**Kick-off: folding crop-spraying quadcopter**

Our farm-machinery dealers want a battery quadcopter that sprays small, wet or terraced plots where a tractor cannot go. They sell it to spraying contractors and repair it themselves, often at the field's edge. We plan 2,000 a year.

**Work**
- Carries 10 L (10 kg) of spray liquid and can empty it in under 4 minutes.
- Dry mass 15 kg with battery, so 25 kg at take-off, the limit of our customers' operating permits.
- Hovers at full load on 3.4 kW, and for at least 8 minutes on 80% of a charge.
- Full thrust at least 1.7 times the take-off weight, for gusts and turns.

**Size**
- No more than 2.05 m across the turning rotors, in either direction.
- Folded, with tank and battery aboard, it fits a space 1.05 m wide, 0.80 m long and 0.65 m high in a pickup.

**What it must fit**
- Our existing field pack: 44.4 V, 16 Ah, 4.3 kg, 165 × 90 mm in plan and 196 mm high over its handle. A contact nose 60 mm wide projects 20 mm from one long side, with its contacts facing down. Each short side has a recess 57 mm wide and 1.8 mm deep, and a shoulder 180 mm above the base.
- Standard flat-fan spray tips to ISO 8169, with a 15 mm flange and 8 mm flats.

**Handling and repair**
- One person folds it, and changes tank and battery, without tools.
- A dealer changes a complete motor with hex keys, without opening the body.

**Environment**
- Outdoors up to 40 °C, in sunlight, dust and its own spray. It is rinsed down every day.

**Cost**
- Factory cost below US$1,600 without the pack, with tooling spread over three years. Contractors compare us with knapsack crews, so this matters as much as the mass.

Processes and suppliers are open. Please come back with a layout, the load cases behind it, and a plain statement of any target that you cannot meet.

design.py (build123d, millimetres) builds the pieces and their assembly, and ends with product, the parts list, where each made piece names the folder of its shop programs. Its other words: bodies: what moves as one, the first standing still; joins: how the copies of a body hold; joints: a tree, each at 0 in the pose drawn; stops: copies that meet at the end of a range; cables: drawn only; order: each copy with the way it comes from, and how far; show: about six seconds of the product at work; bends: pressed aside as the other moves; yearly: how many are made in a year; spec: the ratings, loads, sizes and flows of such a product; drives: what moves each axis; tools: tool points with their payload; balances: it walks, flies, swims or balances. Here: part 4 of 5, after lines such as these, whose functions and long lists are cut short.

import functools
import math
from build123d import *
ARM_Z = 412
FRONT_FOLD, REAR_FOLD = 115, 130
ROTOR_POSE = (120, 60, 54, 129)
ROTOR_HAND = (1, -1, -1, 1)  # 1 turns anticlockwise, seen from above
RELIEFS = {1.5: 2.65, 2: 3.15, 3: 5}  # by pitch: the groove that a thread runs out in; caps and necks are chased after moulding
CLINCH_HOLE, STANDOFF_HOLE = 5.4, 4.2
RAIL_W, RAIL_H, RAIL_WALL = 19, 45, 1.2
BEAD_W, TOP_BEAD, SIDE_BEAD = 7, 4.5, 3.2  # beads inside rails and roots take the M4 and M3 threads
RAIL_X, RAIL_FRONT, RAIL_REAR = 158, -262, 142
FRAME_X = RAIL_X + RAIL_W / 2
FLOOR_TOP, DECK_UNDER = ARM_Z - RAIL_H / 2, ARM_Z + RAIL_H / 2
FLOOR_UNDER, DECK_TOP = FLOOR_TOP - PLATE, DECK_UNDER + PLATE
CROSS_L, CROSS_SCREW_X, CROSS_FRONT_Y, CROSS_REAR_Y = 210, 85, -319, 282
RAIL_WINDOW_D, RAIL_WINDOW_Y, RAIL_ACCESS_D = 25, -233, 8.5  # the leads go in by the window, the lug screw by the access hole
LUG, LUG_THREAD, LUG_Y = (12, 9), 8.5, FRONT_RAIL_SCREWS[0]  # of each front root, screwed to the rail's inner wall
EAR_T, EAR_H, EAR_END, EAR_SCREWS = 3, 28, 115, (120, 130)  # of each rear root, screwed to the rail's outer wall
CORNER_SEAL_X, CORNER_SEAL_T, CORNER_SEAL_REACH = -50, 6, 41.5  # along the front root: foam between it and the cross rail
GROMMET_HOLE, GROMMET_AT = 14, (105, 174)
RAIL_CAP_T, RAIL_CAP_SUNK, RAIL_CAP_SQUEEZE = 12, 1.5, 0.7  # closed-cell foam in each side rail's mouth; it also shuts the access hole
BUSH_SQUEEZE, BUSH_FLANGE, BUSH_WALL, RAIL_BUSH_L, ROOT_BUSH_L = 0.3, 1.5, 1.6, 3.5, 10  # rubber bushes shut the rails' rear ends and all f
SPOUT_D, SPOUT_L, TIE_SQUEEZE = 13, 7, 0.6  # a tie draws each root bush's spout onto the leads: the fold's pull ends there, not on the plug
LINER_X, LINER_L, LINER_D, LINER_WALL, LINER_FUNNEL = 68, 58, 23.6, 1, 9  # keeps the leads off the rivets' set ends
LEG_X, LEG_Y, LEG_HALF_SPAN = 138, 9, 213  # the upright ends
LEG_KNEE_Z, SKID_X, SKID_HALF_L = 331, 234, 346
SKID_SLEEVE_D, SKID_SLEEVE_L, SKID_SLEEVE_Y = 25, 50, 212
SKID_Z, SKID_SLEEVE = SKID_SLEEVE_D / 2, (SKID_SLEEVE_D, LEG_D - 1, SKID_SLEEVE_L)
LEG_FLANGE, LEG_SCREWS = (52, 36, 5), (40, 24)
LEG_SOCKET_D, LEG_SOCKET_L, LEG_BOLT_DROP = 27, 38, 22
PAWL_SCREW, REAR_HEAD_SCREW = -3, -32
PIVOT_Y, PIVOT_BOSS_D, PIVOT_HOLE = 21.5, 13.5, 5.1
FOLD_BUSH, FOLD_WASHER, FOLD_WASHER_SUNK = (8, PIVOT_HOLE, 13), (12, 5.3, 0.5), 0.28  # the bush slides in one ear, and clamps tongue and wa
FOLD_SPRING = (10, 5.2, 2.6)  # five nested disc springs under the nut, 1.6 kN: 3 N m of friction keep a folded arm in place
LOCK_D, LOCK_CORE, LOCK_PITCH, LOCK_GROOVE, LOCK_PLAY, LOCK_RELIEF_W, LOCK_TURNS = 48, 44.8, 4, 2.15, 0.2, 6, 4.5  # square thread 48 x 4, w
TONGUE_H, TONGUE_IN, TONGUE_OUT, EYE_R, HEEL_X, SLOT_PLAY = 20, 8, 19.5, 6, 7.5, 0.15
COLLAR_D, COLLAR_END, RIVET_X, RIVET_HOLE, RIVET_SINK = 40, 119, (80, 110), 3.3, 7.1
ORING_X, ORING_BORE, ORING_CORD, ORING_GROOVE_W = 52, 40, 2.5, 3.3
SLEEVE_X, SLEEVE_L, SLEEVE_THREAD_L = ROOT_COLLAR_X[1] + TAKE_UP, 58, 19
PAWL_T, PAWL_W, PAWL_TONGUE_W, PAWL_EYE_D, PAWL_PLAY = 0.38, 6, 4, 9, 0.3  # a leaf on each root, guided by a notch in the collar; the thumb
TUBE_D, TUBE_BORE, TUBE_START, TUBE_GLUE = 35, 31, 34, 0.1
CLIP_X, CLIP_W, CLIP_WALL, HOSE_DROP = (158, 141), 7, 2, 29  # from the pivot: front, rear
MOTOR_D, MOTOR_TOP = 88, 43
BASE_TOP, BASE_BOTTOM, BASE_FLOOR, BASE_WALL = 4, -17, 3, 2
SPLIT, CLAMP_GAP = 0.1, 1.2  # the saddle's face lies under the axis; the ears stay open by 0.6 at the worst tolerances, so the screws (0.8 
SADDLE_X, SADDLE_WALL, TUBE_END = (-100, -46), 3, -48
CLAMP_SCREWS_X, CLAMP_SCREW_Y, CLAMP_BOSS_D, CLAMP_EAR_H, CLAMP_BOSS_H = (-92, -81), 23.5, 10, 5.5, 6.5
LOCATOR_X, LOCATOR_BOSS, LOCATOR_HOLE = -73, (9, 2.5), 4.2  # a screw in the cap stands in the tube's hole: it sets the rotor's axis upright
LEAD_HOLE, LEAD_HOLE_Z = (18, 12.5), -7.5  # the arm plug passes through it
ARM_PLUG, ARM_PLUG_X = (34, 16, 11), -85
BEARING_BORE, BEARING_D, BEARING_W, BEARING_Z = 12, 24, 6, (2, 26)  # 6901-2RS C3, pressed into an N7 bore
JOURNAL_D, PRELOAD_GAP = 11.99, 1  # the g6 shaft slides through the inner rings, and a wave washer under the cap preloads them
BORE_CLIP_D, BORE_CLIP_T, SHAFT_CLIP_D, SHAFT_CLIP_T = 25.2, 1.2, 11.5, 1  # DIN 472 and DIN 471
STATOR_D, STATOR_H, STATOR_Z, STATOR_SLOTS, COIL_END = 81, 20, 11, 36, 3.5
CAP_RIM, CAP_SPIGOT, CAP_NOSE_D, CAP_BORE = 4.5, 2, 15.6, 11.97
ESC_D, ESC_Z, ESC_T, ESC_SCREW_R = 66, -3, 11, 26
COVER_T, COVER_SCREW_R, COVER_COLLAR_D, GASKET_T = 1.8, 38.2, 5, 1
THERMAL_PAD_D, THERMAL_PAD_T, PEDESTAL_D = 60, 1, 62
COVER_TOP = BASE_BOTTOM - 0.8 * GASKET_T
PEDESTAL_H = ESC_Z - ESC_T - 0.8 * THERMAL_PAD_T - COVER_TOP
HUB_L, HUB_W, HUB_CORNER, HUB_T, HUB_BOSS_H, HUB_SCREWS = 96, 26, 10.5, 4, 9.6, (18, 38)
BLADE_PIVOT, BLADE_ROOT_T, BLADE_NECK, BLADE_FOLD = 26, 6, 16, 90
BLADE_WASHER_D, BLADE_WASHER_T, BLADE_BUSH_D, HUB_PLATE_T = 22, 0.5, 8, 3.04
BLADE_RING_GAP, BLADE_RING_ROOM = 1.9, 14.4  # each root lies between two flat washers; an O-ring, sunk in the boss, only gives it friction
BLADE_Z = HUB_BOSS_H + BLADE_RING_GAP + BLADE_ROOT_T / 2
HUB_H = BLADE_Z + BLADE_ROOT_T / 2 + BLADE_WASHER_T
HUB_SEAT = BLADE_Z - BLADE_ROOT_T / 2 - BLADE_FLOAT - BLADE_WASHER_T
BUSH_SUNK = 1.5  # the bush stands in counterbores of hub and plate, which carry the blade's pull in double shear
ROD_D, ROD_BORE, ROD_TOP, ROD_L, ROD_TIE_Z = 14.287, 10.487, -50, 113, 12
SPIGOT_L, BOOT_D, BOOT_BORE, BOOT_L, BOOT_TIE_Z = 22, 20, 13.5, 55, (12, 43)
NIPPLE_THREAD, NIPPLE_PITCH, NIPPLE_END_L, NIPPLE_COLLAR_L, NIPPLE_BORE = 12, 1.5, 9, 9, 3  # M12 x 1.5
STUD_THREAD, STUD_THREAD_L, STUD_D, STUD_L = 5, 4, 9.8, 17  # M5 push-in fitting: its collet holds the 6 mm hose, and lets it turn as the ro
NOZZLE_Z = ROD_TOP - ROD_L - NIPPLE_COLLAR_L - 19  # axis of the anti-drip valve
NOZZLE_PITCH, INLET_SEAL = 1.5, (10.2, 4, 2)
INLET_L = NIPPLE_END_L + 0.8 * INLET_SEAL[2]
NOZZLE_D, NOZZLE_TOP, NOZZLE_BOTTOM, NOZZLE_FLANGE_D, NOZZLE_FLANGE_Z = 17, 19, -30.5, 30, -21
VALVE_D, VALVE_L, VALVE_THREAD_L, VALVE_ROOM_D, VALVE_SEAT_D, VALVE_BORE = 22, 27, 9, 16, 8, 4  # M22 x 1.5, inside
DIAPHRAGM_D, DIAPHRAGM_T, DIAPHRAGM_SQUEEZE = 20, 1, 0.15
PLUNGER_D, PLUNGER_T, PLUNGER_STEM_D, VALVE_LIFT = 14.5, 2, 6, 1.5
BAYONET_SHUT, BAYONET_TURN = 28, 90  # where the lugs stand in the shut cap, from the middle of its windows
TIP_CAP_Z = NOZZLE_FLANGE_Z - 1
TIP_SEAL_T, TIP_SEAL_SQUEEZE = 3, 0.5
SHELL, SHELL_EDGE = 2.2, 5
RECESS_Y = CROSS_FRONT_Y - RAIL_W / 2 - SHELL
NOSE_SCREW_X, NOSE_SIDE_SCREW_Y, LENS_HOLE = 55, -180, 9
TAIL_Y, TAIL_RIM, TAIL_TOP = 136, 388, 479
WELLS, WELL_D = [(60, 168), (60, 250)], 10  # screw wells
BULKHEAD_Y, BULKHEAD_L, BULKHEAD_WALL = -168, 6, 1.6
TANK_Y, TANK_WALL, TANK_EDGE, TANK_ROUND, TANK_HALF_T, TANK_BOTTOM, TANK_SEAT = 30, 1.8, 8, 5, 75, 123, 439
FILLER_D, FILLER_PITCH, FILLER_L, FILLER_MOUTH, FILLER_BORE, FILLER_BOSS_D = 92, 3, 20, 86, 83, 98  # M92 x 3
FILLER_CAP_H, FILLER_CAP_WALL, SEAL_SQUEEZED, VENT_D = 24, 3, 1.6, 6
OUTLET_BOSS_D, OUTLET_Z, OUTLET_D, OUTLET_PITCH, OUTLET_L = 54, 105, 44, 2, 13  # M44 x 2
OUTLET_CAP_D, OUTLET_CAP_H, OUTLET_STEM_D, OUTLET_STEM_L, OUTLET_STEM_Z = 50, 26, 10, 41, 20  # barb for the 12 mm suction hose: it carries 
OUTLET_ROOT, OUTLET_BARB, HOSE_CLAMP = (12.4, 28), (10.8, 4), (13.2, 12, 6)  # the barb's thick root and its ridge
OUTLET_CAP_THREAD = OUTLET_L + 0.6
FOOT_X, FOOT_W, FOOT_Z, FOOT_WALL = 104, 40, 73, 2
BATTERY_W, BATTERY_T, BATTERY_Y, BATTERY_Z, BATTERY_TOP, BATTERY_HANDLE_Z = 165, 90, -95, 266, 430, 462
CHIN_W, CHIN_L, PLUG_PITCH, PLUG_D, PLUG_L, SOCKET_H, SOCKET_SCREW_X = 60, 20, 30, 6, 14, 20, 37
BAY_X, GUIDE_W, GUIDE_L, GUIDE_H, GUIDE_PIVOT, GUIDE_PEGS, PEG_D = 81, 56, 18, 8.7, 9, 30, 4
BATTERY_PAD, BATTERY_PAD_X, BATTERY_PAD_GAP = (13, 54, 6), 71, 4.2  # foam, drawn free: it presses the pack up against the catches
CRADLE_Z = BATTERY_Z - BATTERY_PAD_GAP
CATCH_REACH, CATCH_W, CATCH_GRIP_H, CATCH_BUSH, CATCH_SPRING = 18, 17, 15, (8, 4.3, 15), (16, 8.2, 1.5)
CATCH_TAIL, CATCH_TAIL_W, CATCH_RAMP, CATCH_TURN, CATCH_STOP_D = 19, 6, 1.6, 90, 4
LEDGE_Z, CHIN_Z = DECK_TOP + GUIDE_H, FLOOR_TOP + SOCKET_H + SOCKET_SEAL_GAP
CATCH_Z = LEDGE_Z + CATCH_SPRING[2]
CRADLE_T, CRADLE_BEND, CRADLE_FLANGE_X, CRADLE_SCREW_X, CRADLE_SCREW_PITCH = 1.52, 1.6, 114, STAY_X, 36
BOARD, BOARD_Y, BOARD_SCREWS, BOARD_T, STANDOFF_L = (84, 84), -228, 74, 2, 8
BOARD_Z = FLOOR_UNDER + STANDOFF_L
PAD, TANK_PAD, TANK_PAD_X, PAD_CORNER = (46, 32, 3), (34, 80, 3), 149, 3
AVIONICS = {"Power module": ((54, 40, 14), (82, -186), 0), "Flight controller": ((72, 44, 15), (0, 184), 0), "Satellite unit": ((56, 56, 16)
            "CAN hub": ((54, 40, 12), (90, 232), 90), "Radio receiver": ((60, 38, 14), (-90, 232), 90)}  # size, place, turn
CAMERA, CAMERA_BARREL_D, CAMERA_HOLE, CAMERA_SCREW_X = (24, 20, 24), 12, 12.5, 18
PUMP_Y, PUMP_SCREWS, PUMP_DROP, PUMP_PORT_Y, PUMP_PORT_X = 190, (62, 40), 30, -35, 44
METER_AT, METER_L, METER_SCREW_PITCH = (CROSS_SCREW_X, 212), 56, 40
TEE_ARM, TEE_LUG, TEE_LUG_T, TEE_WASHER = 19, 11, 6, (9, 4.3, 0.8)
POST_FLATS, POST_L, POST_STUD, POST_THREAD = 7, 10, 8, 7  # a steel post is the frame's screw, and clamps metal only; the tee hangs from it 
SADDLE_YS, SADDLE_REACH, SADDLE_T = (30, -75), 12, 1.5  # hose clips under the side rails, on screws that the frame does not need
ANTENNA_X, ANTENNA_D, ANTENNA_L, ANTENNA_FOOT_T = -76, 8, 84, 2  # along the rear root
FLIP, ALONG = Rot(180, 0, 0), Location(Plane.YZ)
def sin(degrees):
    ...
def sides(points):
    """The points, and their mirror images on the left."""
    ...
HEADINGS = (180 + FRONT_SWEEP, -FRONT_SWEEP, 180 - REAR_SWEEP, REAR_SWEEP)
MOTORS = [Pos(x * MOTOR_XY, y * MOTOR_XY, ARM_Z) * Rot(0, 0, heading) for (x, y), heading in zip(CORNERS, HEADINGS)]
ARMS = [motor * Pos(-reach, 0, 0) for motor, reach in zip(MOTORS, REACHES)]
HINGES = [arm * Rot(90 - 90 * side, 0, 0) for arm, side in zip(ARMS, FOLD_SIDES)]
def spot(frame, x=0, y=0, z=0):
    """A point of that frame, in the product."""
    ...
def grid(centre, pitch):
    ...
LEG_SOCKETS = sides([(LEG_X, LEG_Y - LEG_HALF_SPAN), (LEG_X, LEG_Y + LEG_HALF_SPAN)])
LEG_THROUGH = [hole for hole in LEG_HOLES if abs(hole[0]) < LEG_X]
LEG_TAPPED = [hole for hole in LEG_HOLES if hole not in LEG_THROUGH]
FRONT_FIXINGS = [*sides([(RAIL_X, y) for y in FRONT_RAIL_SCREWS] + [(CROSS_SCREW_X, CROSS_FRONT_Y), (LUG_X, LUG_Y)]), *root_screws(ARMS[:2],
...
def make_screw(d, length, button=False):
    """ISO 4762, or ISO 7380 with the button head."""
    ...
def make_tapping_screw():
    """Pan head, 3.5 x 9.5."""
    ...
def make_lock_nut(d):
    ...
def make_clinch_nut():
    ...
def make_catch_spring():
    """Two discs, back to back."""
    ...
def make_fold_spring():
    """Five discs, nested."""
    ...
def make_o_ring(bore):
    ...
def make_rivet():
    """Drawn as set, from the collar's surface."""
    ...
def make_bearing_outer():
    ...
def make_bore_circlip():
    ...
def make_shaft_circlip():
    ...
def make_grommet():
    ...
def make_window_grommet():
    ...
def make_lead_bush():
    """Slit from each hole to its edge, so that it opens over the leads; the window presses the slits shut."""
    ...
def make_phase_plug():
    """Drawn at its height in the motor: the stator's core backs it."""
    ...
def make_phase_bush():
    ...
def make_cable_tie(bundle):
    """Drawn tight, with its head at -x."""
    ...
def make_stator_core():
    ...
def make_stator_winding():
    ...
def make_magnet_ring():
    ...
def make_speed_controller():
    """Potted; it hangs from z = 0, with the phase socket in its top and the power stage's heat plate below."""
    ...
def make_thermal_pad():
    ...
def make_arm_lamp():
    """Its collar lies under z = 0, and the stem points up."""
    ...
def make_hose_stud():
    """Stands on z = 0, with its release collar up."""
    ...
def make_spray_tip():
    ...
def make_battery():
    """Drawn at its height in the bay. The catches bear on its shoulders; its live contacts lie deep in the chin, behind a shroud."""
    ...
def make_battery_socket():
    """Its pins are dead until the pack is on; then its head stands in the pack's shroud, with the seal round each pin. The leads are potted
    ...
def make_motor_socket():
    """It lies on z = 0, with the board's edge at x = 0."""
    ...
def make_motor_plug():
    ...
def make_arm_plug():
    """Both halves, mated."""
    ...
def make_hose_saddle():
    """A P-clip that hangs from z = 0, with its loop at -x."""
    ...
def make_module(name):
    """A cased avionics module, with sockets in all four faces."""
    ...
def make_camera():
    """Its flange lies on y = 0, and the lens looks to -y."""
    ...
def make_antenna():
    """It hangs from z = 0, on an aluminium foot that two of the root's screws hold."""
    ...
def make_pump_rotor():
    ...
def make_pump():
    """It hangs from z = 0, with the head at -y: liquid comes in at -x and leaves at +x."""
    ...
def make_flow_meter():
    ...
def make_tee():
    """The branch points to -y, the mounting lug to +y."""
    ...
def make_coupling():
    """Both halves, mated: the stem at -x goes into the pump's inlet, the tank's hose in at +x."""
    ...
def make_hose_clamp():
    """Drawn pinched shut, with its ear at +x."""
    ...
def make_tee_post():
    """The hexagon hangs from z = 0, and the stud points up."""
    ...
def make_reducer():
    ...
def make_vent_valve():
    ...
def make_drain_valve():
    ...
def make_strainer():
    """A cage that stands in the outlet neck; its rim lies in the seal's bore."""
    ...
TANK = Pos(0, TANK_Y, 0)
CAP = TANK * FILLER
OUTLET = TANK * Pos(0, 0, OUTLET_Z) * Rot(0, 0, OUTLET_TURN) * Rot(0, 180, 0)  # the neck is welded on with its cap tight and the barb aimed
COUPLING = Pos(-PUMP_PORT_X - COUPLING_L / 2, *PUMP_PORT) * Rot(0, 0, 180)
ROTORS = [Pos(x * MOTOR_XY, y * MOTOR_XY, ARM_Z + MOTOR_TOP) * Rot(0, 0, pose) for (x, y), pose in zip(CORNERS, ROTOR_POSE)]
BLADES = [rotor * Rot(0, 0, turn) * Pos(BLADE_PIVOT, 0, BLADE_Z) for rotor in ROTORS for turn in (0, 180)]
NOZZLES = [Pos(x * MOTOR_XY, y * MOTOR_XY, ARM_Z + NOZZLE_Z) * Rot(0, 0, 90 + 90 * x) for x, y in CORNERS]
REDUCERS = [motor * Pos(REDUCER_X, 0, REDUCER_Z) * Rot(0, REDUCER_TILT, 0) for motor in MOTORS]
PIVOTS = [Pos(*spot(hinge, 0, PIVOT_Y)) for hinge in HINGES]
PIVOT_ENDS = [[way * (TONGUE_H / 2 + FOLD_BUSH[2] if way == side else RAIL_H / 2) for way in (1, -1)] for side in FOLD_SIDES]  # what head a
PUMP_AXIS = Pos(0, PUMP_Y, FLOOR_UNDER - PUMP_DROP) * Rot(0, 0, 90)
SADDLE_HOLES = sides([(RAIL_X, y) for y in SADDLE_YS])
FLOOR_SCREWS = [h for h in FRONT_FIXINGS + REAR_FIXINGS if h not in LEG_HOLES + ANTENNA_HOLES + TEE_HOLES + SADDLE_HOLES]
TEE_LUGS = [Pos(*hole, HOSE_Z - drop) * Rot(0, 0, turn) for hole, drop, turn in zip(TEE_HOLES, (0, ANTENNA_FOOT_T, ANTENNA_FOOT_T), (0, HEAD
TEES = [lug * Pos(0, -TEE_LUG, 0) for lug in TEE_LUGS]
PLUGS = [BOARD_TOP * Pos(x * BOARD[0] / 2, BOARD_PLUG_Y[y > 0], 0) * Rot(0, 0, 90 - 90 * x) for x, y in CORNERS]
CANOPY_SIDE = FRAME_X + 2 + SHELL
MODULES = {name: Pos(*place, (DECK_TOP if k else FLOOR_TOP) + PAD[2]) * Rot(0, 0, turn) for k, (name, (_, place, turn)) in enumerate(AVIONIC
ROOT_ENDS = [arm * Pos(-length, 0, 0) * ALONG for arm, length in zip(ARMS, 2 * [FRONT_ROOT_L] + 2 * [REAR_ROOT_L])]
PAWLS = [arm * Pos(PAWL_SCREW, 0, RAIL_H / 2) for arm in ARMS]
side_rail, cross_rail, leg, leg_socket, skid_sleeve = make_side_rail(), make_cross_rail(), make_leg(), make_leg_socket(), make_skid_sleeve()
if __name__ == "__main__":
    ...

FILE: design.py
    guide, catch, damping_pad, tank_pad, tank_foot = make_guide(), make_catch(), make_damping_pad(), make_tank_pad(), make_tank_foot()
    front_root, rear_root, arm_socket, lock_sleeve, hose_clip = make_front_root(), make_rear_root(), make_arm_socket(), make_lock_sleeve(), make_hose_clip()
    front_tube, rear_tube, o_ring, rivet = make_front_tube(), make_rear_tube(), make_o_ring(ORING_BORE), make_rivet()
    motor_base, clamp_cap, base_cover, cover_gasket, controller = make_motor_base(), make_clamp_cap(), make_base_cover(), make_cover_gasket(), make_speed_controller()
    core, winding, magnet_ring, rotor_cap, shaft, spacer = make_stator_core(), make_stator_winding(), make_magnet_ring(), make_rotor_cap(), make_rotor_shaft(), make_bearing_spacer()
    outer_ring, inner_ring, bore_circlip, shaft_circlip = make_bearing_outer(), tube(15.8, BEARING_BORE, BEARING_W), make_bore_circlip(), make_shaft_circlip()
    hub, hub_plate, ccw_blade, cw_blade, bush = make_blade_hub(), make_hub_plate(), make_ccw_blade(), make_cw_blade(), make_blade_bush()
    blade_washer, blade_ring = tube(BLADE_WASHER_D, BLADE_BUSH_D + 0.2, BLADE_WASHER_T), make_o_ring(BLADE_BUSH_D)
    catch_bush, catch_spring, catch_washer, leg_block = tube(*CATCH_BUSH), make_catch_spring(), tube(12, 4.3, 1), make_leg_block()
    phase_bush, arm_plug, inlet_seal, plunger = make_phase_bush(), make_arm_plug(), make_inlet_seal(), make_valve_plunger()
    phase_plug, thermal_pad, preload_washer = make_phase_plug(), make_thermal_pad(), tube(CAP_NOSE_D, BEARING_BORE + 0.2, PRELOAD_GAP)
    fold_bush, fold_washer, fold_spring, hose_stud = tube(*FOLD_BUSH), tube(*FOLD_WASHER), make_fold_spring(), make_hose_stud()
    arm_lamp, shaft_spacer, tee_post, tee_washer = make_arm_lamp(), make_shaft_spacer(), make_tee_post(), tube(*TEE_WASHER)
    rail_cap, rail_bush, window_grommet, drain_valve = make_rail_cap(), make_rail_bush(), make_window_grommet(), make_drain_valve()
    root_bush, lead_liner, lock_pawl = make_root_bush(), make_lead_liner(), make_lock_pawl()
    battery_pad, corner_seal, wall_screw, root_washer = make_battery_pad(), make_corner_seal(), make_tapping_screw(), tube(BLADE_WASHER_D, BLADE_RING_ROOM + 0.1, BLADE_WASHER_T)
    boot_tie, rod_tie, lead_tie = make_cable_tie(BOOT_D - TIE_SQUEEZE), make_cable_tie(ROD_D), make_cable_tie(SPOUT_D - TIE_SQUEEZE)
    boot, rod, nipple, nozzle, knob, diaphragm = make_rod_boot(), make_drop_rod(), make_nipple(), make_nozzle_body(), make_valve_knob(), make_diaphragm()
    spring, tip_cap, tip_seal, tip, reducer, tee = make_valve_spring(), make_tip_cap(), make_tip_seal(), make_spray_tip(), make_reducer(), make_tee()
    motor_socket, motor_plug, hose_saddle, lead_bush = make_motor_socket(), make_motor_plug(), make_hose_saddle(), make_lead_bush()
    antenna, grommet, clinch_nut, standoff, side_spacer = make_antenna(), make_grommet(), make_clinch_nut(), tube(STANDOFF_HOLE, 3, STANDOFF_L), tube(6, 3.2, 2)
    m3x6, m3x8, m3x10 = (make_screw(3, length, button=True) for length in (6, 8, 10))
    m4x6, m4x8, m4x10, m4x12, m4x20 = (make_screw(4, length, button=True) for length in (6, 8, 10, 12, 20))
    clamp_screw, leg_bolt, block_bolt, blade_bolt, pivot_bolt = make_screw(4, 14), make_screw(4, 35), make_screw(4, 60), make_screw(5, 20), make_screw(5, 60)
    controller_screw, hub_screw, m4_nut, m5_nut = make_screw(3, 8), make_screw(3, 10), make_lock_nut(4), make_lock_nut(5)
    knob_x = VALVE_L + DIAPHRAGM_T - DIAPHRAGM_SQUEEZE

    assembly = Compound(children=[
        *[Pos(side * RAIL_X, 0, ARM_Z) * Rot(0, 90 - 90 * side, 0) * side_rail for side in (-1, 1)],  # Side rail
        *[Pos(0, y, ARM_Z) * cross_rail for y in (CROSS_FRONT_Y, CROSS_REAR_Y)],  # Cross rail
        Pos(0, 0, FLOOR_UNDER) * make_front_floor(),  # Front floor-1
        Pos(0, 0, FLOOR_UNDER) * make_rear_floor(),  # Rear floor-1
        Pos(0, 0, DECK_UNDER) * make_front_deck(),  # Front deck-1
        Pos(0, 0, DECK_UNDER) * make_rear_deck(),  # Rear deck-1
        Pos(0, 0, FLOOR_TOP) * make_front_wall(),  # Front wall-1
        Pos(0, 0, FLOOR_TOP) * make_rear_wall(),  # Rear wall-1
        *[Pos(*at, z) * turn * wall_screw for z, turn in ((FLOOR_UNDER, FLIP), (DECK_TOP, Rot())) for at in FRONT_WALL_HOLES + REAR_WALL_HOLES],  # Wall screw
        *[at * Pos(CORNER_SEAL_X, 0, 0) * ALONG * Rot(0, 0, 180) * corner_seal for at in HINGES[:2]],  # Corner seal
        *[Pos(side * RAIL_X, RAIL_FRONT + RAIL_CAP_SUNK, ARM_Z) * Rot(-90, 0, 0) * rail_cap for side in (-1, 1)],  # Rail cap
        *[Pos(side * RAIL_X, RAIL_REAR, ARM_Z) * Rot(90, 0, 0) * rail_bush for side in (-1, 1)],  # Rail bush
        *[Pos(side * (RAIL_X - RAIL_W / 2), RAIL_WINDOW_Y, ARM_Z) * Rot(0, 90 * side, 0) * window_grommet for side in (-1, 1)],  # Window grommet
        Pos(0, BOARD_Y, DECK_TOP) * make_bay_lid(),  # Bay lid-1
        *[Pos(*at, FLOOR_TOP) * drain_valve for at in DRAIN_HOLES],  # Drain valve
        *[Pos(side * (RAIL_X - RAIL_W / 2 + SIDE_BEAD), LUG_Y, ARM_Z) * Rot(0, 90 * side, 0) * m4x10 for side in (-1, 1)],  # Lug screw
        *[Pos(side * (FRAME_X + EAR_T), y, ARM_Z) * Rot(0, 90 * side, 0) * m3x6 for side in (-1, 1) for y in EAR_SCREWS],  # Ear screw
        *[Pos(*at, FLOOR_TOP) * clinch_nut for at in REAR_FLOOR_NUTS],  # Floor nut
        *[Pos(*at, DECK_UNDER) * FLIP * clinch_nut for at in FRONT_DECK_NUTS + REAR_DECK_NUTS],  # Deck nut
        *[Pos(*at, FLOOR_UNDER) * FLIP * m4x6 for at in FLOOR_SCREWS],  # Floor screw
        *[Pos(*at, DECK_TOP) * m4x6 for at in FRONT_FIXINGS + REAR_FIXINGS],  # Deck screw
        *[Pos(side * LEG_X, LEG_Y, 0) * Rot(0, 0, 90 - 90 * side) * leg for side in (-1, 1)],  # Leg
        *[Pos(x, y, SKID_Z) * Rot(90, 0, 0) * Pos(0, 0, -SKID_SLEEVE_L / 2) * skid_sleeve for x, y in grid((0, LEG_Y), (2 * SKID_X, 2 * SKID_SLEEVE_Y))],  # Skid sleeve
        *[Pos(*at, FLOOR_UNDER) * FLIP * leg_socket for at in LEG_SOCKETS],  # Leg socket
        *[Pos(*at, FLOOR_UNDER - LEG_FLANGE[2]) * FLIP * m4x12 for at in LEG_TAPPED],  # Leg screw
        *[Pos(x, y, ARM_Z) * Rot(0, 0, 180 * (x < 0)) * leg_block for x, y in LEG_SOCKETS],  # Leg block
        *[Pos(*at, FLOOR_UNDER - LEG_FLANGE[2]) * FLIP * block_bolt for at in LEG_THROUGH],  # Block bolt
        *[Pos(*at, DECK_TOP) * m4_nut for at in LEG_THROUGH],  # Block nut
        *[Pos(x, y - LEG_SOCKET_D / 2, FLOOR_UNDER - LEG_BOLT_DROP) * Rot(90, 0, 0) * leg_bolt for x, y in LEG_SOCKETS],  # Leg bolt
        *[Pos(x, y + LEG_SOCKET_D / 2, FLOOR_UNDER - LEG_BOLT_DROP) * Rot(-90, 0, 0) * m4_nut for x, y in LEG_SOCKETS],  # Leg nut
        Pos(0, BATTERY_Y, 0) * make_battery_cradle(),  # Battery cradle-1
        *[Pos(*at, FLOOR_UNDER - CRADLE_T) * FLIP * block_bolt for at in CRADLE_HOLES],  # Cradle screw
        *[Pos(*at, DECK_TOP) * m4_nut for at in CRADLE_HOLES],  # Cradle nut
        *[Pos(side * BATTERY_PAD_X, BATTERY_Y, CRADLE_Z) * battery_pad for side in (-1, 1)],  # Battery pad
        *[at * guide for at in GUIDES],  # Guide
        *[Pos(*at, DECK_TOP) * catch_bush for at in CATCH_HOLES],  # Catch bush
        *[Pos(*at, LEDGE_Z) * catch_spring for at in CATCH_HOLES],  # Catch spring
        *[at * Pos(GUIDE_PIVOT, 0, CATCH_Z - DECK_TOP) * catch for at in GUIDES],  # Catch
        *[Pos(*at, DECK_TOP + CATCH_BUSH[2]) * catch_washer for at in CATCH_HOLES],  # Catch washer
        *[Pos(*at, DECK_TOP + CATCH_BUSH[2] + 1) * m4x20 for at in CATCH_HOLES],  # Catch screw
        *[Pos(side * TANK_PAD_X, TANK_Y, DECK_TOP) * Rot(0, 0, 90 - 90 * side) * tank_pad for side in (-1, 1)],  # Tank pad

        Pos(0, BATTERY_Y, 0) * make_battery(),  # Battery-1
        Pos(0, PLUG_Y, FLOOR_TOP) * make_battery_socket(),  # Battery socket-1
        Pos(0, PLUG_Y, FLOOR_TOP + SOCKET_H) * make_socket_seal(),  # Socket seal-1
        *[Pos(*at, FLOOR_UNDER) * FLIP * m4x8 for at in SOCKET_HOLES],  # Socket screw
        *[Pos(*at, FLOOR_UNDER) * standoff for at in BOARD_HOLES],  # Standoff
        Pos(0, BOARD_Y, BOARD_Z) * make_distribution_board(),  # Distribution board-1
        *[Pos(*at, BOARD_Z + BOARD_T) * m3x6 for at in BOARD_HOLES],  # Board screw
        *[at * motor_socket for at in PLUGS],  # Motor socket
        *[at * motor_plug for at in PLUGS],  # Motor plug
        *[at * Pos(0, 0, -PAD[2]) * damping_pad for at in MODULES.values()],  # Damping pad
        MODULES["Flight controller"] * make_module("Flight controller"),  # Flight controller-1
        MODULES["Power module"] * make_module("Power module"),  # Power module-1
        MODULES["CAN hub"] * make_module("CAN hub"),  # CAN hub-1
        MODULES["Radio receiver"] * make_module("Radio receiver"),  # Radio receiver-1
        MODULES["Satellite unit"] * make_module("Satellite unit"),  # Satellite unit-1
        Pos(0, CROSS_FRONT_Y + RAIL_W / 2, ARM_Z) * make_camera(),  # Camera-1
        *[Pos(side * CAMERA_SCREW_X, CROSS_FRONT_Y + RAIL_W / 2 + 2, ARM_Z) * Rot(-90, 0, 0) * m3x6 for side in (-1, 1)],  # Camera screw
        *[arm * Pos(0, 0, FLOOR_UNDER - ARM_Z) * antenna for arm in ARMS[2:]],  # Antenna
        *[Pos(*at, FLOOR_UNDER - ANTENNA_FOOT_T) * FLIP * m4x8 for at in ANTENNA_HOLES],  # Antenna screw
        *[Pos(*at, FLOOR_UNDER) * grommet for at in sides([GROMMET_AT])],  # Grommet
        Pos(0, PUMP_Y, FLOOR_UNDER) * make_pump(),  # Pump-1
        PUMP_AXIS * make_pump_rotor(),  # Pump rotor-1
        Pos(*METER_AT, FLOOR_UNDER) * make_flow_meter(),  # Flow meter-1
        *[Pos(*at, FLOOR_UNDER - 3) * FLIP * m4x8 for at in PUMP_HOLES + METER_HOLES],  # Pump screw
        *[at * tee for at in TEES],  # Tee
        *[at * Pos(0, 0, TEE_LUG_T / 2 + POST_L) * tee_post for at in TEE_LUGS],  # Tee post
        *[at * Pos(0, 0, -TEE_LUG_T / 2) * FLIP * tee_washer for at in TEE_LUGS],  # Tee washer
        *[at * Pos(0, 0, -TEE_LUG_T / 2 - TEE_WASHER[2]) * FLIP * m4x12 for at in TEE_LUGS],  # Tee screw
        COUPLING * make_coupling(),  # Tank coupling-1
        *[Pos(x, y, FLOOR_UNDER) * Rot(0, 0, 180 * (x < 0)) * hose_saddle for x, y in SADDLE_HOLES],  # Hose saddle
        *[Pos(*at, FLOOR_UNDER - SADDLE_T) * FLIP * m4x8 for at in SADDLE_HOLES],  # Saddle screw

        make_front_canopy(),  # Front canopy-1
        Pos(0, BULKHEAD_Y, DECK_TOP) * Rot(90, 0, 0) * make_bulkhead(),  # Bulkhead-1
        Pos(0, BULKHEAD_Y, DECK_TOP) * Rot(90, 0, 0) * make_front_seal(),  # Front seal-1
        *[Pos(side * NOSE_SCREW_X, RECESS_Y, ARM_Z) * Rot(90, 0, 0) * m3x6 for side in (-1, 1)],  # Nose screw
        *[Pos(side * FRAME_X, NOSE_SIDE_SCREW_Y, ARM_Z) * Rot(0, 90 * side, 0) * side_spacer for side in (-1, 1)],  # Side spacer
        *[Pos(side * (CANOPY_SIDE + 0.03), NOSE_SIDE_SCREW_Y, ARM_Z) * Rot(0, 90 * side, 0) * m3x8 for side in (-1, 1)],  # Side screw
        make_rear_canopy(),  # Rear canopy-1
        Pos(0, TAIL_Y + 2, DECK_TOP) * make_rear_seal(),  # Rear seal-1
        *[Pos(*at, DECK_TOP + SHELL) * m4x8 for at in sides(WELLS)],  # Tail screw

        TANK * make_tank(),  # Tank-1
        CAP * make_filler_neck(),  # Filler neck-1
        CAP * make_filler_cap(),  # Filler cap-1
        CAP * Pos(0, 0, FILLER_L - 0.2) * make_filler_seal(),  # Filler seal-1
        CAP * Pos(0, 0, FILLER_CAP_H) * make_vent_valve(),  # Vent valve-1
        TANK * Pos(0, 0, OUTLET_Z) * FLIP * make_outlet_neck(),  # Outlet neck-1
        OUTLET * make_outlet_cap(),  # Outlet cap-1
        OUTLET * Pos(0, (OUTLET_ROOT[1] + OUTLET_STEM_L - OUTLET_BARB[1]) / 2, OUTLET_STEM_Z) * Rot(-90, 0, 0) * make_hose_clamp(),  # Hose clamp-1
        OUTLET * Pos(0, 0, OUTLET_L - 0.2) * make_outlet_seal(),  # Outlet seal-1
        TANK * Pos(0, 0, OUTLET_Z - OUTLET_L - SEAL_SQUEEZED) * make_strainer(),  # Strainer-1
        *[Pos(side * FOOT_X, TANK_Y, TANK_BOTTOM) * FLIP * tank_foot for side in (-1, 1)],  # Tank foot

        *[at * front_root for at in HINGES[:2]],  # Front root
        *[at * rear_root for at in HINGES[2:]],  # Rear root
        *[at * root_bush for at in ROOT_ENDS],  # Root bush
        *[at * Pos(0, 0, ROOT_BUSH_L + SPOUT_L / 2) * lead_tie for at in ROOT_ENDS],  # Lead tie
        *[at * lock_pawl for at in PAWLS],  # Lock pawl
        *[at * Pos(0, 0, PAWL_T) * m4x6 for at in PAWLS],  # Pawl screw
        *[arm * Pos(REAR_HEAD_SCREW, 0, RAIL_H / 2) * m4x6 for arm in ARMS[2:]],  # Root screw
        *[at * Pos(0, PIVOT_Y, TONGUE_H / 2) * fold_bush for at in HINGES],  # Fold bush
        *[at * Pos(0, PIVOT_Y, FOLD_WASHER_SUNK - TONGUE_H / 2) * FLIP * fold_washer for at in HINGES],  # Fold washer
        *[at * Pos(0, 0, top) * pivot_bolt for at, (top, _) in zip(PIVOTS, PIVOT_ENDS)],  # Pivot bolt
        *[at * Pos(0, 0, under) * FLIP * fold_spring for at, (_, under) in zip(PIVOTS, PIVOT_ENDS)],  # Fold spring
        *[at * Pos(0, 0, under - FOLD_SPRING[2]) * FLIP * m5_nut for at, (_, under) in zip(PIVOTS, PIVOT_ENDS)],  # Pivot nut
        *[at * arm_socket for at in HINGES],  # Arm socket
        *[arm * Pos(ORING_X, 0, 0) * ALONG * o_ring for arm in ARMS],  # Sleeve O-ring
        *[at * Pos(SLEEVE_X, 0, 0) * ALONG * lock_sleeve for at in HINGES],  # Lock sleeve
        *[arm * front_tube for arm in ARMS[:2]],  # Front tube
        *[arm * rear_tube for arm in ARMS[2:]],  # Rear tube
        *[arm * Pos(LINER_X, 0, 0) * ALONG * lead_liner for arm in ARMS],  # Lead liner
        *[arm * Pos(x, side * COLLAR_D / 2, 0) * Rot(-90 * side, 0, 0) * rivet for arm in ARMS for side in (-1, 1) for x in RIVET_X],  # Tube rivet
        *[arm * Pos(CLIP_X[k // 2], 0, 0) * ALONG * hose_clip for k, arm in enumerate(ARMS)],  # Hose clip
        *[at * reducer for at in REDUCERS],  # Reducer

        *[at * motor_base for at in MOTORS],  # Motor base
        *[at * Pos(TUBE_END, 0, LEAD_HOLE_Z) * ALONG * lead_bush for at in MOTORS],  # Lead bush
        *[at * PHASE * Pos(0, 0, BASE_TOP) * FLIP * phase_bush for at in MOTORS],  # Phase bush
        *[at * PHASE * phase_plug for at in MOTORS],  # Phase plug
        *[at * Pos(ARM_PLUG_X, 0, LEAD_HOLE_Z) * arm_plug for at in MOTORS],  # Arm plug
        *[at * clamp_cap for at in MOTORS],  # Clamp cap
        *[at * Pos(*hole, CLAMP_GAP - SPLIT + CLAMP_EAR_H) * clamp_screw for at in MOTORS for hole in CLAMP_HOLES],  # Clamp screw

        *[at * Pos(LOCATOR_X, 0, TUBE_D / 2 + SADDLE_WALL + LOCATOR_BOSS[1]) * m4x8 for at in MOTORS],  # Locating screw
        *[at * Pos(0, 0, ESC_Z) * controller for at in MOTORS],  # Speed controller
        *[at * Pos(*hole, ESC_Z - 2) * FLIP * controller_screw for at in MOTORS for hole in ESC_HOLES],  # Controller screw
        *[at * Pos(0, 0, COVER_TOP + PEDESTAL_H - 0.1 * THERMAL_PAD_T) * thermal_pad for at in MOTORS],  # Thermal pad
        *[at * Pos(0, 0, COVER_TOP - 0.1) * cover_gasket for at in MOTORS],  # Cover gasket
        *[at * Pos(0, 0, COVER_TOP) * FLIP * base_cover for at in MOTORS],  # Base cover
        *[at * Pos(*hole, COVER_TOP - COVER_T) * FLIP * m3x10 for at in MOTORS for hole in COVER_HOLES],  # Cover screw
        *[at * Pos(0, 0, COVER_TOP - COVER_T) * arm_lamp for at in MOTORS],  # Arm lamp
        *[at * Pos(0, 0, STATOR_Z) * core for at in MOTORS],  # Stator core
        *[at * Pos(0, 0, STATOR_Z) * winding for at in MOTORS],  # Stator winding
        *[at * Pos(0, 0, z) * outer_ring for at in MOTORS for z in BEARING_Z],  # Bearing outer ring
        *[at * Pos(0, 0, z) * inner_ring for at in MOTORS for z in BEARING_Z],  # Bearing inner ring
        *[at * Pos(0, 0, BEARING_Z[0] + BEARING_W) * spacer for at in MOTORS],  # Bearing spacer
        *[at * Pos(0, 0, BEARING_Z[0] + BEARING_W) * shaft_spacer for at in MOTORS],  # Shaft spacer
        *[at * Pos(0, 0, BEARING_Z[1] + BEARING_W) * bore_circlip for at in MOTORS],  # Bore circlip
        *[at * Pos(0, 0, BEARING_Z[0] - SHAFT_CLIP_T) * shaft_circlip for at in MOTORS],  # Shaft circlip
        *[at * Pos(0, 0, BEARING_Z[1] + BEARING_W) * preload_washer for at in MOTORS],  # Preload washer
        *[at * shaft for at in MOTORS],  # Rotor shaft
        *[at * magnet_ring for at in MOTORS],  # Magnet ring
        *[at * Pos(0, 0, -MOTOR_TOP) * rotor_cap for at in ROTORS],  # Rotor cap
        *[at * hub for at in ROTORS],  # Blade hub
        *[at * Pos(*hole, HUB_T) * hub_screw for at in ROTORS for hole in grid((0, 0), HUB_SCREWS)],  # Hub screw
        *[at * Pos(0, 0, HUB_H) * hub_plate for at in ROTORS],  # Hub plate
        *[at * Pos(0, 0, HUB_BOSS_H - BUSH_SUNK - BLADE_Z) * bush for at in BLADES],  # Blade bush
        *[at * Pos(0, 0, HUB_SEAT - BLADE_Z) * root_washer for at in BLADES],  # Root washer
        *[at * Pos(0, 0, HUB_BOSS_H + BLADE_RING_GAP / 2 - BLADE_Z) * blade_ring for at in BLADES],  # Blade O-ring
        *[at * Pos(0, 0, BLADE_ROOT_T / 2) * blade_washer for at in BLADES],  # Blade washer
        *[at * Pos(0, 0, HUB_H + HUB_PLATE_T - BLADE_Z) * blade_bolt for at in BLADES],  # Blade bolt
        *[at * ccw_blade for k, at in enumerate(BLADES) if ROTOR_HAND[k // 2] > 0],  # CCW blade
        *[at * cw_blade for k, at in enumerate(BLADES) if ROTOR_HAND[k // 2] < 0],  # CW blade

        *[at * Pos(0, 0, COVER_TOP - COVER_T - BOOT_L) * boot for at in MOTORS],  # Rod boot
        *[at * Pos(0, 0, COVER_TOP - COVER_T - z) * boot_tie for at in MOTORS for z in BOOT_TIE_Z],  # Boot tie
        *[at * Pos(0, 0, ROD_TOP - ROD_L) * rod for at in MOTORS],  # Drop rod
        *[at * Pos(0, 0, ROD_TOP - ROD_L + ROD_TIE_Z - NOZZLE_Z) * rod_tie for at in NOZZLES],  # Rod tie
        *[at * Pos(0, 0, NOZZLE_TOP) * nipple for at in NOZZLES],  # Nipple
        *[at * Pos(0, 0, NOZZLE_TOP + NIPPLE_COLLAR_L + NIPPLE_END_L) * hose_stud for at in NOZZLES],  # Hose stud
        *[at * Pos(0, 0, NOZZLE_TOP - INLET_L - 0.1 * INLET_SEAL[2]) * inlet_seal for at in NOZZLES],  # Inlet seal
        *[at * nozzle for at in NOZZLES],  # Nozzle body
        *[at * Pos(VALVE_L - DIAPHRAGM_SQUEEZE / 2, 0, 0) * ALONG * diaphragm for at in NOZZLES],  # Diaphragm
        *[at * Pos(knob_x, 0, 0) * ALONG * plunger for at in NOZZLES],  # Valve plunger
        *[at * Pos(knob_x + PLUNGER_T, 0, 0) * ALONG * spring for at in NOZZLES],  # Valve spring
        *[at * Pos(knob_x - VALVE_THREAD_L, 0, 0) * ALONG * knob for at in NOZZLES],  # Valve knob
        *[at * Pos(0, 0, NOZZLE_BOTTOM + TIP_SEAL_SQUEEZE / 2) * FLIP * tip_seal for at in NOZZLES],  # Tip seal
        *[at * Pos(0, 0, NOZZLE_BOTTOM - TIP_SEAL_T + TIP_SEAL_SQUEEZE) * FLIP * tip for at in NOZZLES],  # Spray tip
        *[at * Pos(0, 0, TIP_CAP_Z) * FLIP * Rot(0, 0, -BAYONET_SHUT) * tip_cap for at in NOZZLES],  # Tip cap
    ])


# The product
ARM_NAMES = ("front left", "front right", "rear left", "rear right")
ROOTS = ("Front root-1", "Front root-2", "Rear root-1", "Rear root-2")
TUBES = ("Front tube-1", "Front tube-2", "Rear tube-1", "Rear tube-2")
BLADE_COPIES = ("CCW blade-1", "CCW blade-2", "CW blade-1", "CW blade-2", "CW blade-3", "CW blade-4", "CCW blade-3", "CCW blade-4")
FOLDS = (FRONT_FOLD, FRONT_FOLD, REAR_FOLD, REAR_FOLD)
CATCH_NAMES = ("left battery catch", "right battery catch", "left tank catch", "right tank catch")
ABOVE, BELOW = [0, 0, 1], [0, 0, -1]


def many(name, count, first=1):
    return [f"{name}-{n}" for n in range(first, first + count)]


def of(k, *names, each=1):
    """The copies of these pieces that belong to arm k."""
    return [copy for name in names for copy in many(name, each, k * each + 1)]


def way(frame, x=0, y=0, z=0):
    """A direction of that frame, in the product."""
    return [round(v, 6) for v in (frame * Pos(x, y, z)).position - frame.position]


def thread(male, d, pitch, start, end):
    return {"male": male, "d": d, "pitch": pitch, "from": list(start), "to": list(end)}


def made(name, material, finish, **more):
    return {name: {"folder": name.lower().replace(" ", "_"), "material": material, "finish": finish, **more}}


def bought(name, what, finish, material, grams, **more):
    return {name: {"bought": what, "finish": finish, "material": material, "grams": grams, **more}}


NATURAL, YELLOW = "#f0f1f4 plastic", "#f2cf1d plastic"
ANODISED, CAST_BLACK, BLACK, BLUE, RUBBER = "black anodised", "black paint", "black plastic", "#0a96ee plastic", "black rubber"
MOTOR_KIT = "frameless outrunner motor 8120, 100 KV, 36 slots, 42 poles, 44.4 V, 60 A peak"
PUMP_UNIT = "brushless motor with diaphragm pump head and driver, 44.4 V 60 W, 5 L/min, 0.5 MPa, IP67"
XT60_PAIR = "XT60 connector pair, right-angled board socket and cable plug, 60 A"
CABLE_TIE = "cable tie 2.5 x 100, UV-stabilised nylon, 80 N"
PIECES = {
    **made("Side rail", "aluminium 6063-T6", ANODISED), **made("Cross rail", "aluminium 6063-T6", ANODISED),
    **made("Front floor", "aluminium 6061-T6", ANODISED), **made("Rear floor", "aluminium 6061-T6", ANODISED),
    **made("Front deck", "aluminium 6061-T6", ANODISED), **made("Rear deck", "aluminium 6061-T6", ANODISED),
    **made("Leg", "aluminium 6061-T6", ANODISED), **made("Leg socket", "PA6-GF30", BLACK), **made("Leg block", "PA6-GF30", BLACK), **made("Skid sleeve", "rubber EPDM", RUBBER),
    **made("Battery cradle", "aluminium 5052-H32", ANODISED), **made("Guide", "acetal (POM)", BLACK), **made("Catch", "acetal (POM)", BLACK),
    **made("Tank pad", "rubber EPDM", RUBBER), **made("Damping pad", "foam", "dark grey foam"), **made("Distribution board", "FR4", "green"),
    **made("Front canopy", "ASA", BLUE), **made("Rear canopy", "ASA", BLUE), **made("Bulkhead", "ASA", BLACK),
    **made("Front wall", "PA6-GF30 V0", BLACK), **made("Rear wall", "PA6-GF30", BLACK), **made("Corner seal", "foam", "dark grey foam"), **made("Battery pad", "foam", "dark grey foam"),
    **made("Front seal", "foam", "dark grey foam"), **made("Rear seal", "foam", "dark grey foam"),
    **made("Rail cap", "foam", "dark grey foam"), **made("Socket seal", "foam", "dark grey foam"), **made("Bay lid", "TPE", "clear"),
    **made("Rail bush", "rubber EPDM", RUBBER), **made("Root bush", "rubber EPDM", RUBBER), **made("Lead liner", "TPE", RUBBER),
    **made("Tank", "HDPE", NATURAL), **made("Outlet neck", "HDPE", NATURAL, threads=[thread(True, OUTLET_D, OUTLET_PITCH, (0, 0, OUTLET_L), (0, 0, RELIEFS[OUTLET_PITCH]))]),
    **made("Filler neck", "HDPE", NATURAL, threads=[thread(True, FILLER_D, FILLER_PITCH, (0, 0, FILLER_L), (0, 0, RELIEFS[FILLER_PITCH]))]),
    **made("Filler cap", "PP", BLACK, threads=[thread(False, FILLER_D, FILLER_PITCH, (0, 0, 0), (0, 0, FILLER_L + SEAL_SQUEEZED))]),
    **made("Outlet cap", "PP", BLACK, threads=[thread(False, OUTLET_D, OUTLET_PITCH, (0, 0, 0), (0, 0, OUTLET_CAP_THREAD))]),
    **made("Filler seal", "rubber FKM", RUBBER), **made("Outlet seal", "rubber FKM", RUBBER), **made("Tank foot", "HDPE", BLACK),
    **made("Front root", "aluminium A380", CAST_BLACK), **made("Rear root", "aluminium A380", CAST_BLACK),
    **made("Arm socket", "aluminium A380", CAST_BLACK), **made("Hose clip", "TPE", RUBBER),
    **made("Lock sleeve", "PA6-GF30", BLACK), **made("Lock pawl", "stainless spring steel 301", "stainless steel", flexible=True),
    **made("Motor base", "aluminium A380", CAST_BLACK), **made("Clamp cap", "aluminium A380", CAST_BLACK), **made("Base cover", "aluminium A380", CAST_BLACK),
    **made("Cover gasket", "rubber EPDM", RUBBER), **made("Bearing spacer", "aluminium 6061-T6", "aluminium"), **made("Shaft spacer", "aluminium 6061-T6", "aluminium"),
    **made("Rotor shaft", "stainless steel 303", "stainless steel"),
    **made("Rotor cap", "aluminium 6061-T6", ANODISED), **made("Blade hub", "aluminium A380", CAST_BLACK), **made("Hub plate", "aluminium 5052-H32", ANODISED),
    **made("Blade bush", "stainless steel 303", "stainless steel"),
    **made("CCW blade", "PA6-GF30", "#33363b plastic"), **made("CW blade", "PA6-GF30", "#33363b plastic"),
    **made("Rod boot", "rubber EPDM", RUBBER),
    **made("Drop rod", "aluminium 6061-T6", ANODISED, threads=[thread(False, NIPPLE_THREAD, NIPPLE_PITCH, (0, 0, 0), (0, 0, NIPPLE_END_L + 3))]),
    **made("Nipple", "brass C360", "brass", threads=[thread(True, NIPPLE_THREAD, NIPPLE_PITCH, (0, 0, -NIPPLE_END_L), (0, 0, -2)),
                                                      thread(True, NIPPLE_THREAD, NIPPLE_PITCH, (0, 0, NIPPLE_COLLAR_L + NIPPLE_END_L), (0, 0, NIPPLE_COLLAR_L + 2)),
                                                      thread(False, STUD_THREAD, 0.8, (0, 0, NIPPLE_COLLAR_L + NIPPLE_END_L), (0, 0, NIPPLE_COLLAR_L + NIPPLE_END_L - STUD_THREAD_L - 2))]),
    **made("Nozzle body", "PP", BLACK, threads=[thread(False, NIPPLE_THREAD, NIPPLE_PITCH, (0, 0, NOZZLE_TOP), (0, 0, NOZZLE_TOP - INLET_L)),
                                                thread(True, VALVE_D, NOZZLE_PITCH, (VALVE_L, 0, 0), (VALVE_L - VALVE_THREAD_L, 0, 0))]),
    **made("Valve knob", "PP", BLACK, threads=[thread(False, VALVE_D, NOZZLE_PITCH, (0, 0, 0), (0, 0, VALVE_THREAD_L))]),
    **made("Tip cap", "PP", YELLOW),
    **made("Diaphragm", "rubber FKM", RUBBER), **made("Inlet seal", "rubber FKM", RUBBER), **made("Tip seal", "rubber FKM", RUBBER),
    **made("Valve plunger", "acetal (POM)", BLACK), **made("Valve spring", "stainless steel 304", "stainless steel"),

    **bought("Front tube", "roll-wrapped carbon tube 35 x 31 x 344, with a glass ply inside and out at both ends, drilled", "#2a2c30 plastic", "carbon fibre", 110),  # drilled through the socket after bonding
    **bought("Rear tube", "roll-wrapped carbon tube 35 x 31 x 278, with a glass ply inside and out at both ends, drilled", "#2a2c30 plastic", "carbon fibre", 89),
    **bought("Stator core", MOTOR_KIT, "steel", "electrical steel", 290), **bought("Stator winding", MOTOR_KIT, "copper", "copper", 150),
    **bought("Magnet ring", MOTOR_KIT, "black paint", "steel and neodymium", 148),
    **bought("Speed controller", "potted field-oriented speed controller with aluminium heat plate, phase socket and 5 V lamp socket, 14S, 80 A, IP67", BLACK, "potted board", 75),
    **bought("Battery", "smart lithium-polymer pack 12S 44.4 V 16 Ah, with protection board, thermistor, fuse, switch, CAN gauge and shrouded, recessed contacts", "#2f333a plastic", "lithium polymer", 4300),
    **bought("Battery socket", "floating blind-mate anti-spark battery connector with potted leads, 2 power and 2 CAN pins, 60 V, 150 A steady, 300 A peak", BLACK, "PA6-GF30 V0", 65,
             threads=[thread(False, 4, 0.7, (x, 0, 0), (x, 0, 8)) for x in (-SOCKET_SCREW_X, SOCKET_SCREW_X)]),
    **bought("Motor socket", XT60_PAIR, YELLOW, "PA6", 4), **bought("Motor plug", XT60_PAIR, YELLOW, "PA6", 4),
    **bought("Arm plug", "keyed, sealed inline connector pair, 2 poles of 60 A and 3 signal poles", YELLOW, "PA6", 9),
    **bought("Hose saddle", "nylon P-clip 8 mm, band 10 wide, M4", BLACK, "PA6", 0.8),
    **bought("Flight controller", "spray-drone flight controller with inertial sensor and barometer, 5 V 5 W", ANODISED, "aluminium", 87),
    **bought("Power module", "power module, 60 V in, 5 V 3 A and 12 V 3 A out", ANODISED, "aluminium", 41),
    **bought("CAN hub", "CAN hub module, a circuit board in a case, 12 V 1 W, 6 ports", BLACK, "ABS", 30), **bought("Radio receiver", "2.4 GHz control and video receiver, 12 V 3 W", ANODISED, "aluminium", 45),
    **bought("Satellite unit", "satellite receiver with compass, 5 V 1 W", "light grey plastic", "ABS", 45),
    **bought("Camera", "pilot camera with LED lamp, 12 V 3 W", BLACK, "ABS", 25), **bought("Antenna", "2.4 GHz rod antenna on an aluminium foot", BLACK, "aluminium and ABS", 10),
    **bought("Pump", PUMP_UNIT, BLACK, "PP and aluminium", 340), **bought("Pump rotor", PUMP_UNIT, "steel", "steel", 60),
    **bought("Flow meter", "turbine flow meter 0.2 to 6 L/min, 5 V, push-in 8 mm", BLACK, "acetal", 35),
    **bought("Tee", "push-in tee with mounting lug, 8 mm tube", BLACK, "acetal", 10), **bought("Reducer", "push-in reducer, 8 to 6 mm tube", BLACK, "acetal", 6),
    **bought("Tank coupling", "quick coupling, valved both ways, 12 mm stem and push-in 12 mm tube, FKM seals", BLACK, "PP", 20),
    **bought("Hose clamp", "stepless ear clamp 11.3 to 13.8, band 6 wide", "stainless steel", "stainless steel 304", 1.5),
    **bought("Tee post", "hexagon standoff M4 x 10, male and female, 7 across flats, stud 8", "stainless steel", "stainless steel 303", 3.3,
             threads=[thread(True, 4, 0.7, (0, 0, POST_STUD), (0, 0, 0)), thread(False, 4, 0.7, (0, 0, -POST_L), (0, 0, POST_THREAD - POST_L))]),
    **bought("Tee washer", "washer ISO 7089 M4, 4.3 x 9 x 0.8", "stainless steel", "stainless steel 304", 0.3),
    **bought("Catch bush", "aluminium round spacer M4 x 15, plain, outside 8", "aluminium", "aluminium", 1.5),
    **bought("Boot tie", CABLE_TIE, BLACK, "PA6", 0.3, flexible=True), **bought("Rod tie", CABLE_TIE, BLACK, "PA6", 0.3, flexible=True),
    **bought("Lead tie", CABLE_TIE, BLACK, "PA6", 0.2, flexible=True),
    **bought("Spray tip", "flat-fan spray tip 110-02 with keying flats, 0.76 L/min at 2.8 bar", YELLOW, "acetal", 1),
    **bought("Vent valve", "duckbill vent valve 6 mm", RUBBER, "rubber FKM", 0.5), **bought("Strainer", "dome strainer 35 mm, 50 mesh", "stainless steel", "stainless steel 316", 4),
    **bought("Grommet", "rubber grommet for a 14 mm hole, 14 x 10, 2 mm panel", RUBBER, "rubber", 0.8),
    **bought("Window grommet", "rubber grommet for a 25 mm hole, 25 x 19, 3.2 mm panel", RUBBER, "rubber", 2.7),
    **bought("Drain valve", "duckbill drain valve 6 mm, 1.5 mm panel", RUBBER, "rubber FKM", 0.4),
    **bought("Catch spring", "disc springs DIN 2093 C 16 x 8.2 x 0.4, two in series, 1.8 high, 95 N at 1.5", "stainless steel", "stainless spring steel 301", 0.9, flexible=True),
    **bought("Fold spring", "disc springs DIN 2093 A 10 x 5.2 x 0.5, five nested, 2.75 high, 1600 N at 2.6", "stainless steel", "stainless spring steel 301", 1.1),
    **bought("Preload washer", "wave spring washer 12.2 x 15.6, 0.2 thick, 1.7 high, 30 N at 1", "stainless steel", "stainless spring steel 301", 0.1, flexible=True),
    **bought("Fold bush", "stainless steel spacer sleeve 5.1 x 8 x 13", "stainless steel", "stainless steel 303", 3),
    **bought("Fold washer", "fibre friction washer 5.3 x 12 x 0.5", "brown plastic", "phenolic laminate", 0.1),
    **bought("Thermal pad", "self-adhesive thermal gap pad, 60 across, 1 thick, 3 W/mK", "grey rubber", "silicone", 7),
    **bought("Arm lamp", "potted LED position lamp with clear lens, 5 V 0.5 W", "clear", "PC", 5),
    **bought("Phase plug", "keyed three-pole motor plug with 3.5 mm bullets, 60 A", YELLOW, "PA6", 5),
    **bought("Hose stud", "round push-in fitting, M5 with sealing ring, 6 mm tube, 10 bar", "nickel", "brass", 4, threads=[thread(True, STUD_THREAD, 0.8, (0, 0, 0), (0, 0, -STUD_THREAD_L))]),
    **bought("Catch washer", "large washer ISO 7093 M4, 4.3 x 12 x 1", "stainless steel", "stainless steel 304", 0.8),
    **bought("Lead bush", "slit rubber cable grommet for an 18 x 12.5 hole, sealing leads of 4, 4 and 2.5", RUBBER, "rubber", 1.8),
    **bought("Phase bush", "silicone grommet for a 25 x 10.5 hole, sealing a 20 x 7 plug", RUBBER, "silicone", 0.8),
    **bought("Side spacer", "nylon spacer sleeve M3 x 2", BLACK, "PA6", 0.05),
    **bought("Blade washer", "ptfe washer 8.2 x 22 x 0.5", "white plastic", "PTFE", 0.4), **bought("Root washer", "ptfe washer 14.5 x 22 x 0.5", "white plastic", "PTFE", 0.25),
    **bought("Bore circlip", "bore circlip DIN 472 24 x 1.2, groove 25.2 x 1.3", "blackened spring steel", "spring steel", 1.4, flexible=True),
    **bought("Shaft circlip", "shaft circlip DIN 471 12 x 1, groove 11.5 x 1.1", "blackened spring steel", "spring steel", 0.5, flexible=True),
    **bought("Tube rivet", "sealed blind rivet 3.2 x 8, countersunk, stainless A4, grip 3.5 to 5", "stainless steel", "stainless steel 316", 0.7, set=True),  # set wet, in the tube's epoxy
    "Bearing outer ring": {"bought": "BEARING 6901"}, "Bearing inner ring": {"bought": "BEARING 6901"}, "Sleeve O-ring": {"bought": "ORING 40x2.5"}, "Blade O-ring": {"bought": "ORING 8x2.5"},
    **{name: {"bought": size, "finish": "stainless steel"} for size, names in {  # screws without a lock nut carry a patch of thread locker
        "CLINCH M4": ["Floor nut", "Deck nut"], "STANDOFF M3x8": ["Standoff"],
        "ISO10511 M4": ["Leg nut", "Block nut", "Cradle nut"], "ISO7040 M5": ["Pivot nut"],
        "ISO7380 M3x6": ["Board screw", "Camera screw", "Nose screw", "Ear screw"], "ISO7380 M3x8": ["Side screw"], "ISO7380 M3x10": ["Cover screw"], "ISO7380 M4x6": ["Floor screw", "Deck screw", "Root screw", "Pawl screw"],
        "ISO7380 M4x8": ["Socket screw", "Antenna screw", "Pump screw", "Tail screw", "Saddle screw", "Locating screw"], "ISO7380 M4x12": ["Leg screw", "Tee screw"], "ISO7380 M4x20": ["Catch screw"],
        "ISO4762 M4x60": ["Block bolt", "Cradle screw"], "ISO7380 M4x10": ["Lug screw"], "TAPPING 3.5x9.5": ["Wall screw"],
        "ISO4762 M3x8": ["Controller screw"], "ISO4762 M3x10": ["Hub screw"], "ISO4762 M4x14": ["Clamp screw"], "ISO4762 M4x35": ["Leg bolt"], "ISO4762 M5x20": ["Blade bolt"],
        "ISO4762 M5x60": ["Pivot bolt"]}.items() for name in names},
}

FLOOR_NUTS, WALL_SCREWS = many("Floor nut", len(REAR_FLOOR_NUTS)), len(FRONT_WALL_HOLES + REAR_WALL_HOLES)
DECK_NUTS = [many("Deck nut", len(FRONT_DECK_NUTS)), many("Deck nut", len(REAR_DECK_NUTS), len(FRONT_DECK_NUTS) + 1)]
ENDS = ("Front", "Rear")

BODIES = {"frame": ["Side rail-1"], "battery": ["Battery-1"], "pump rotor": ["Pump rotor-1"], "filler cap": ["Filler cap-1", "Filler seal-1", "Vent valve-1"],
          "tank": ["Tank-1", "Filler neck-1", "Outlet neck-1", "Outlet cap-1", "Outlet seal-1", "Strainer-1", *many("Tank foot", 2),
                   "Hose clamp-1"],  # the coupling is parted before the tank is lifted, and its outer half goes along on the tank's hose
          **{name: of(k, "Catch") for k, name in enumerate(CATCH_NAMES)}}
JOINS = [
    *[[nut, "Rear floor-1", "press"] for nut in FLOOR_NUTS], *[[nut, f"{end} deck-1", "press"] for end, group in zip(ENDS, DECK_NUTS) for nut in group],
    *[[f"{end} wall-1", f"{end} floor-1", "glue"] for end in ENDS], *[[*of(k, "Corner seal"), ROOTS[k], "glue"] for k in (0, 1)],
    *[[copy, "Battery cradle-1", "glue"] for copy in many("Battery pad", 2)],
    *[[standoff, "Front floor-1", "press"] for standoff in many("Standoff", 4)],
    *[[sleeve, f"Leg-{k // 2 + 1}", "press"] for k, sleeve in enumerate(many("Skid sleeve", 4))],
    *[[copy, "Rear deck-1", "glue"] for copy in [*many("Tank pad", 2), "Rear seal-1"]], ["Bulkhead-1", "Front deck-1", "glue"], ["Front seal-1", "Bulkhead-1", "glue"],
    *[[f"Damping pad-{k + 1}", other, "glue"] for k, name in enumerate(AVIONICS) for other in (f"{name}-1", "Rear deck-1" if k else "Front floor-1")],
    *[[grommet, "Rear floor-1", "snap"] for grommet in many("Grommet", 2)], *[[copy, "Tank-1", "weld"] for copy in [*many("Tank foot", 2), "Filler neck-1", "Outlet neck-1"]],
    *[[socket, "Distribution board-1", "solder"] for socket in many("Motor socket", 4)],
    *[[*of(k, name, "Side rail"), join] for k in (0, 1) for name, join in (("Rail cap", "glue"), ("Rail bush", "press"), ("Window grommet", "snap"))],
    *[[valve, "Front floor-1", "snap"] for valve in many("Drain valve", 2)], ["Bay lid-1", "Front deck-1", "snap"], ["Socket seal-1", "Battery socket-1", "glue"],
    ["Vent valve-1", "Filler cap-1", "snap"], ["Strainer-1", "Outlet seal-1", "press"], ["Filler seal-1", "Filler cap-1", "press"],
    ["Tank coupling-1", "Pump-1", "press"]]  # a toothed collet grips the stem
JOINTS = [
    *[{"name": name, "type": "hinge", "on": "frame", "moves": name, "at": [*CATCH_HOLES[k], LEDGE_Z], "axis": ABOVE, "range": [0, CATCH_TURN], "holds_by": of(k, "Catch spring", "Catch")}
      for k, name in enumerate(CATCH_NAMES)],
    {"name": "battery lift", "type": "slide", "on": "frame", "moves": "battery", "at": [0, BATTERY_Y, ARM_Z], "axis": ABOVE, "range": [0, 200], "comes_out": True, "holds_by": "hand",
     "after": {name: CATCH_TURN for name in CATCH_NAMES[:2]}},
    {"name": "tank lift", "type": "slide", "on": "frame", "moves": "tank", "at": [0, TANK_Y, ARM_Z], "axis": ABOVE, "range": [0, 390], "comes_out": True, "holds_by": "hand",
     "after": {name: CATCH_TURN for name in CATCH_NAMES[2:]}},
    {"name": "filler cap", "type": "screw", "on": "tank", "moves": "filler cap", "at": spot(CAP), "axis": way(CAP, z=1), "pitch": FILLER_PITCH,
     "range": [0, 360 * FILLER_L / FILLER_PITCH], "comes_out": True},
    {"name": "pump", "type": "hinge", "on": "frame", "moves": "pump rotor", "at": spot(PUMP_AXIS), "axis": [0, 1, 0]}]
DRIVES = [{"joint": "pump", "by": ["Pump-1", "Pump rotor-1"], "rated": 0.13, "peak": 0.25, "speed": 3500 * 6}]
STOPS = [{"joint": name, "at": at, "between": of(k, "Catch", "Guide")} for k, name in enumerate(CATCH_NAMES) for at in (0, CATCH_TURN)]


def stowed(k):
    """Sleeve undone and blades folded: arm k is ready to fold."""
    name = ARM_NAMES[k]
    return {f"{name} sleeve": 360 * LOCK_TURNS, f"{name} blade 1": -STOWED_WAY[k] * BLADE_FOLD, f"{name} blade 2": STOWED_WAY[k] * BLADE_FOLD}


STOWED_WAY = [round(sin(pose - heading - 180)) for pose, heading in zip(ROTOR_POSE, HEADINGS)]
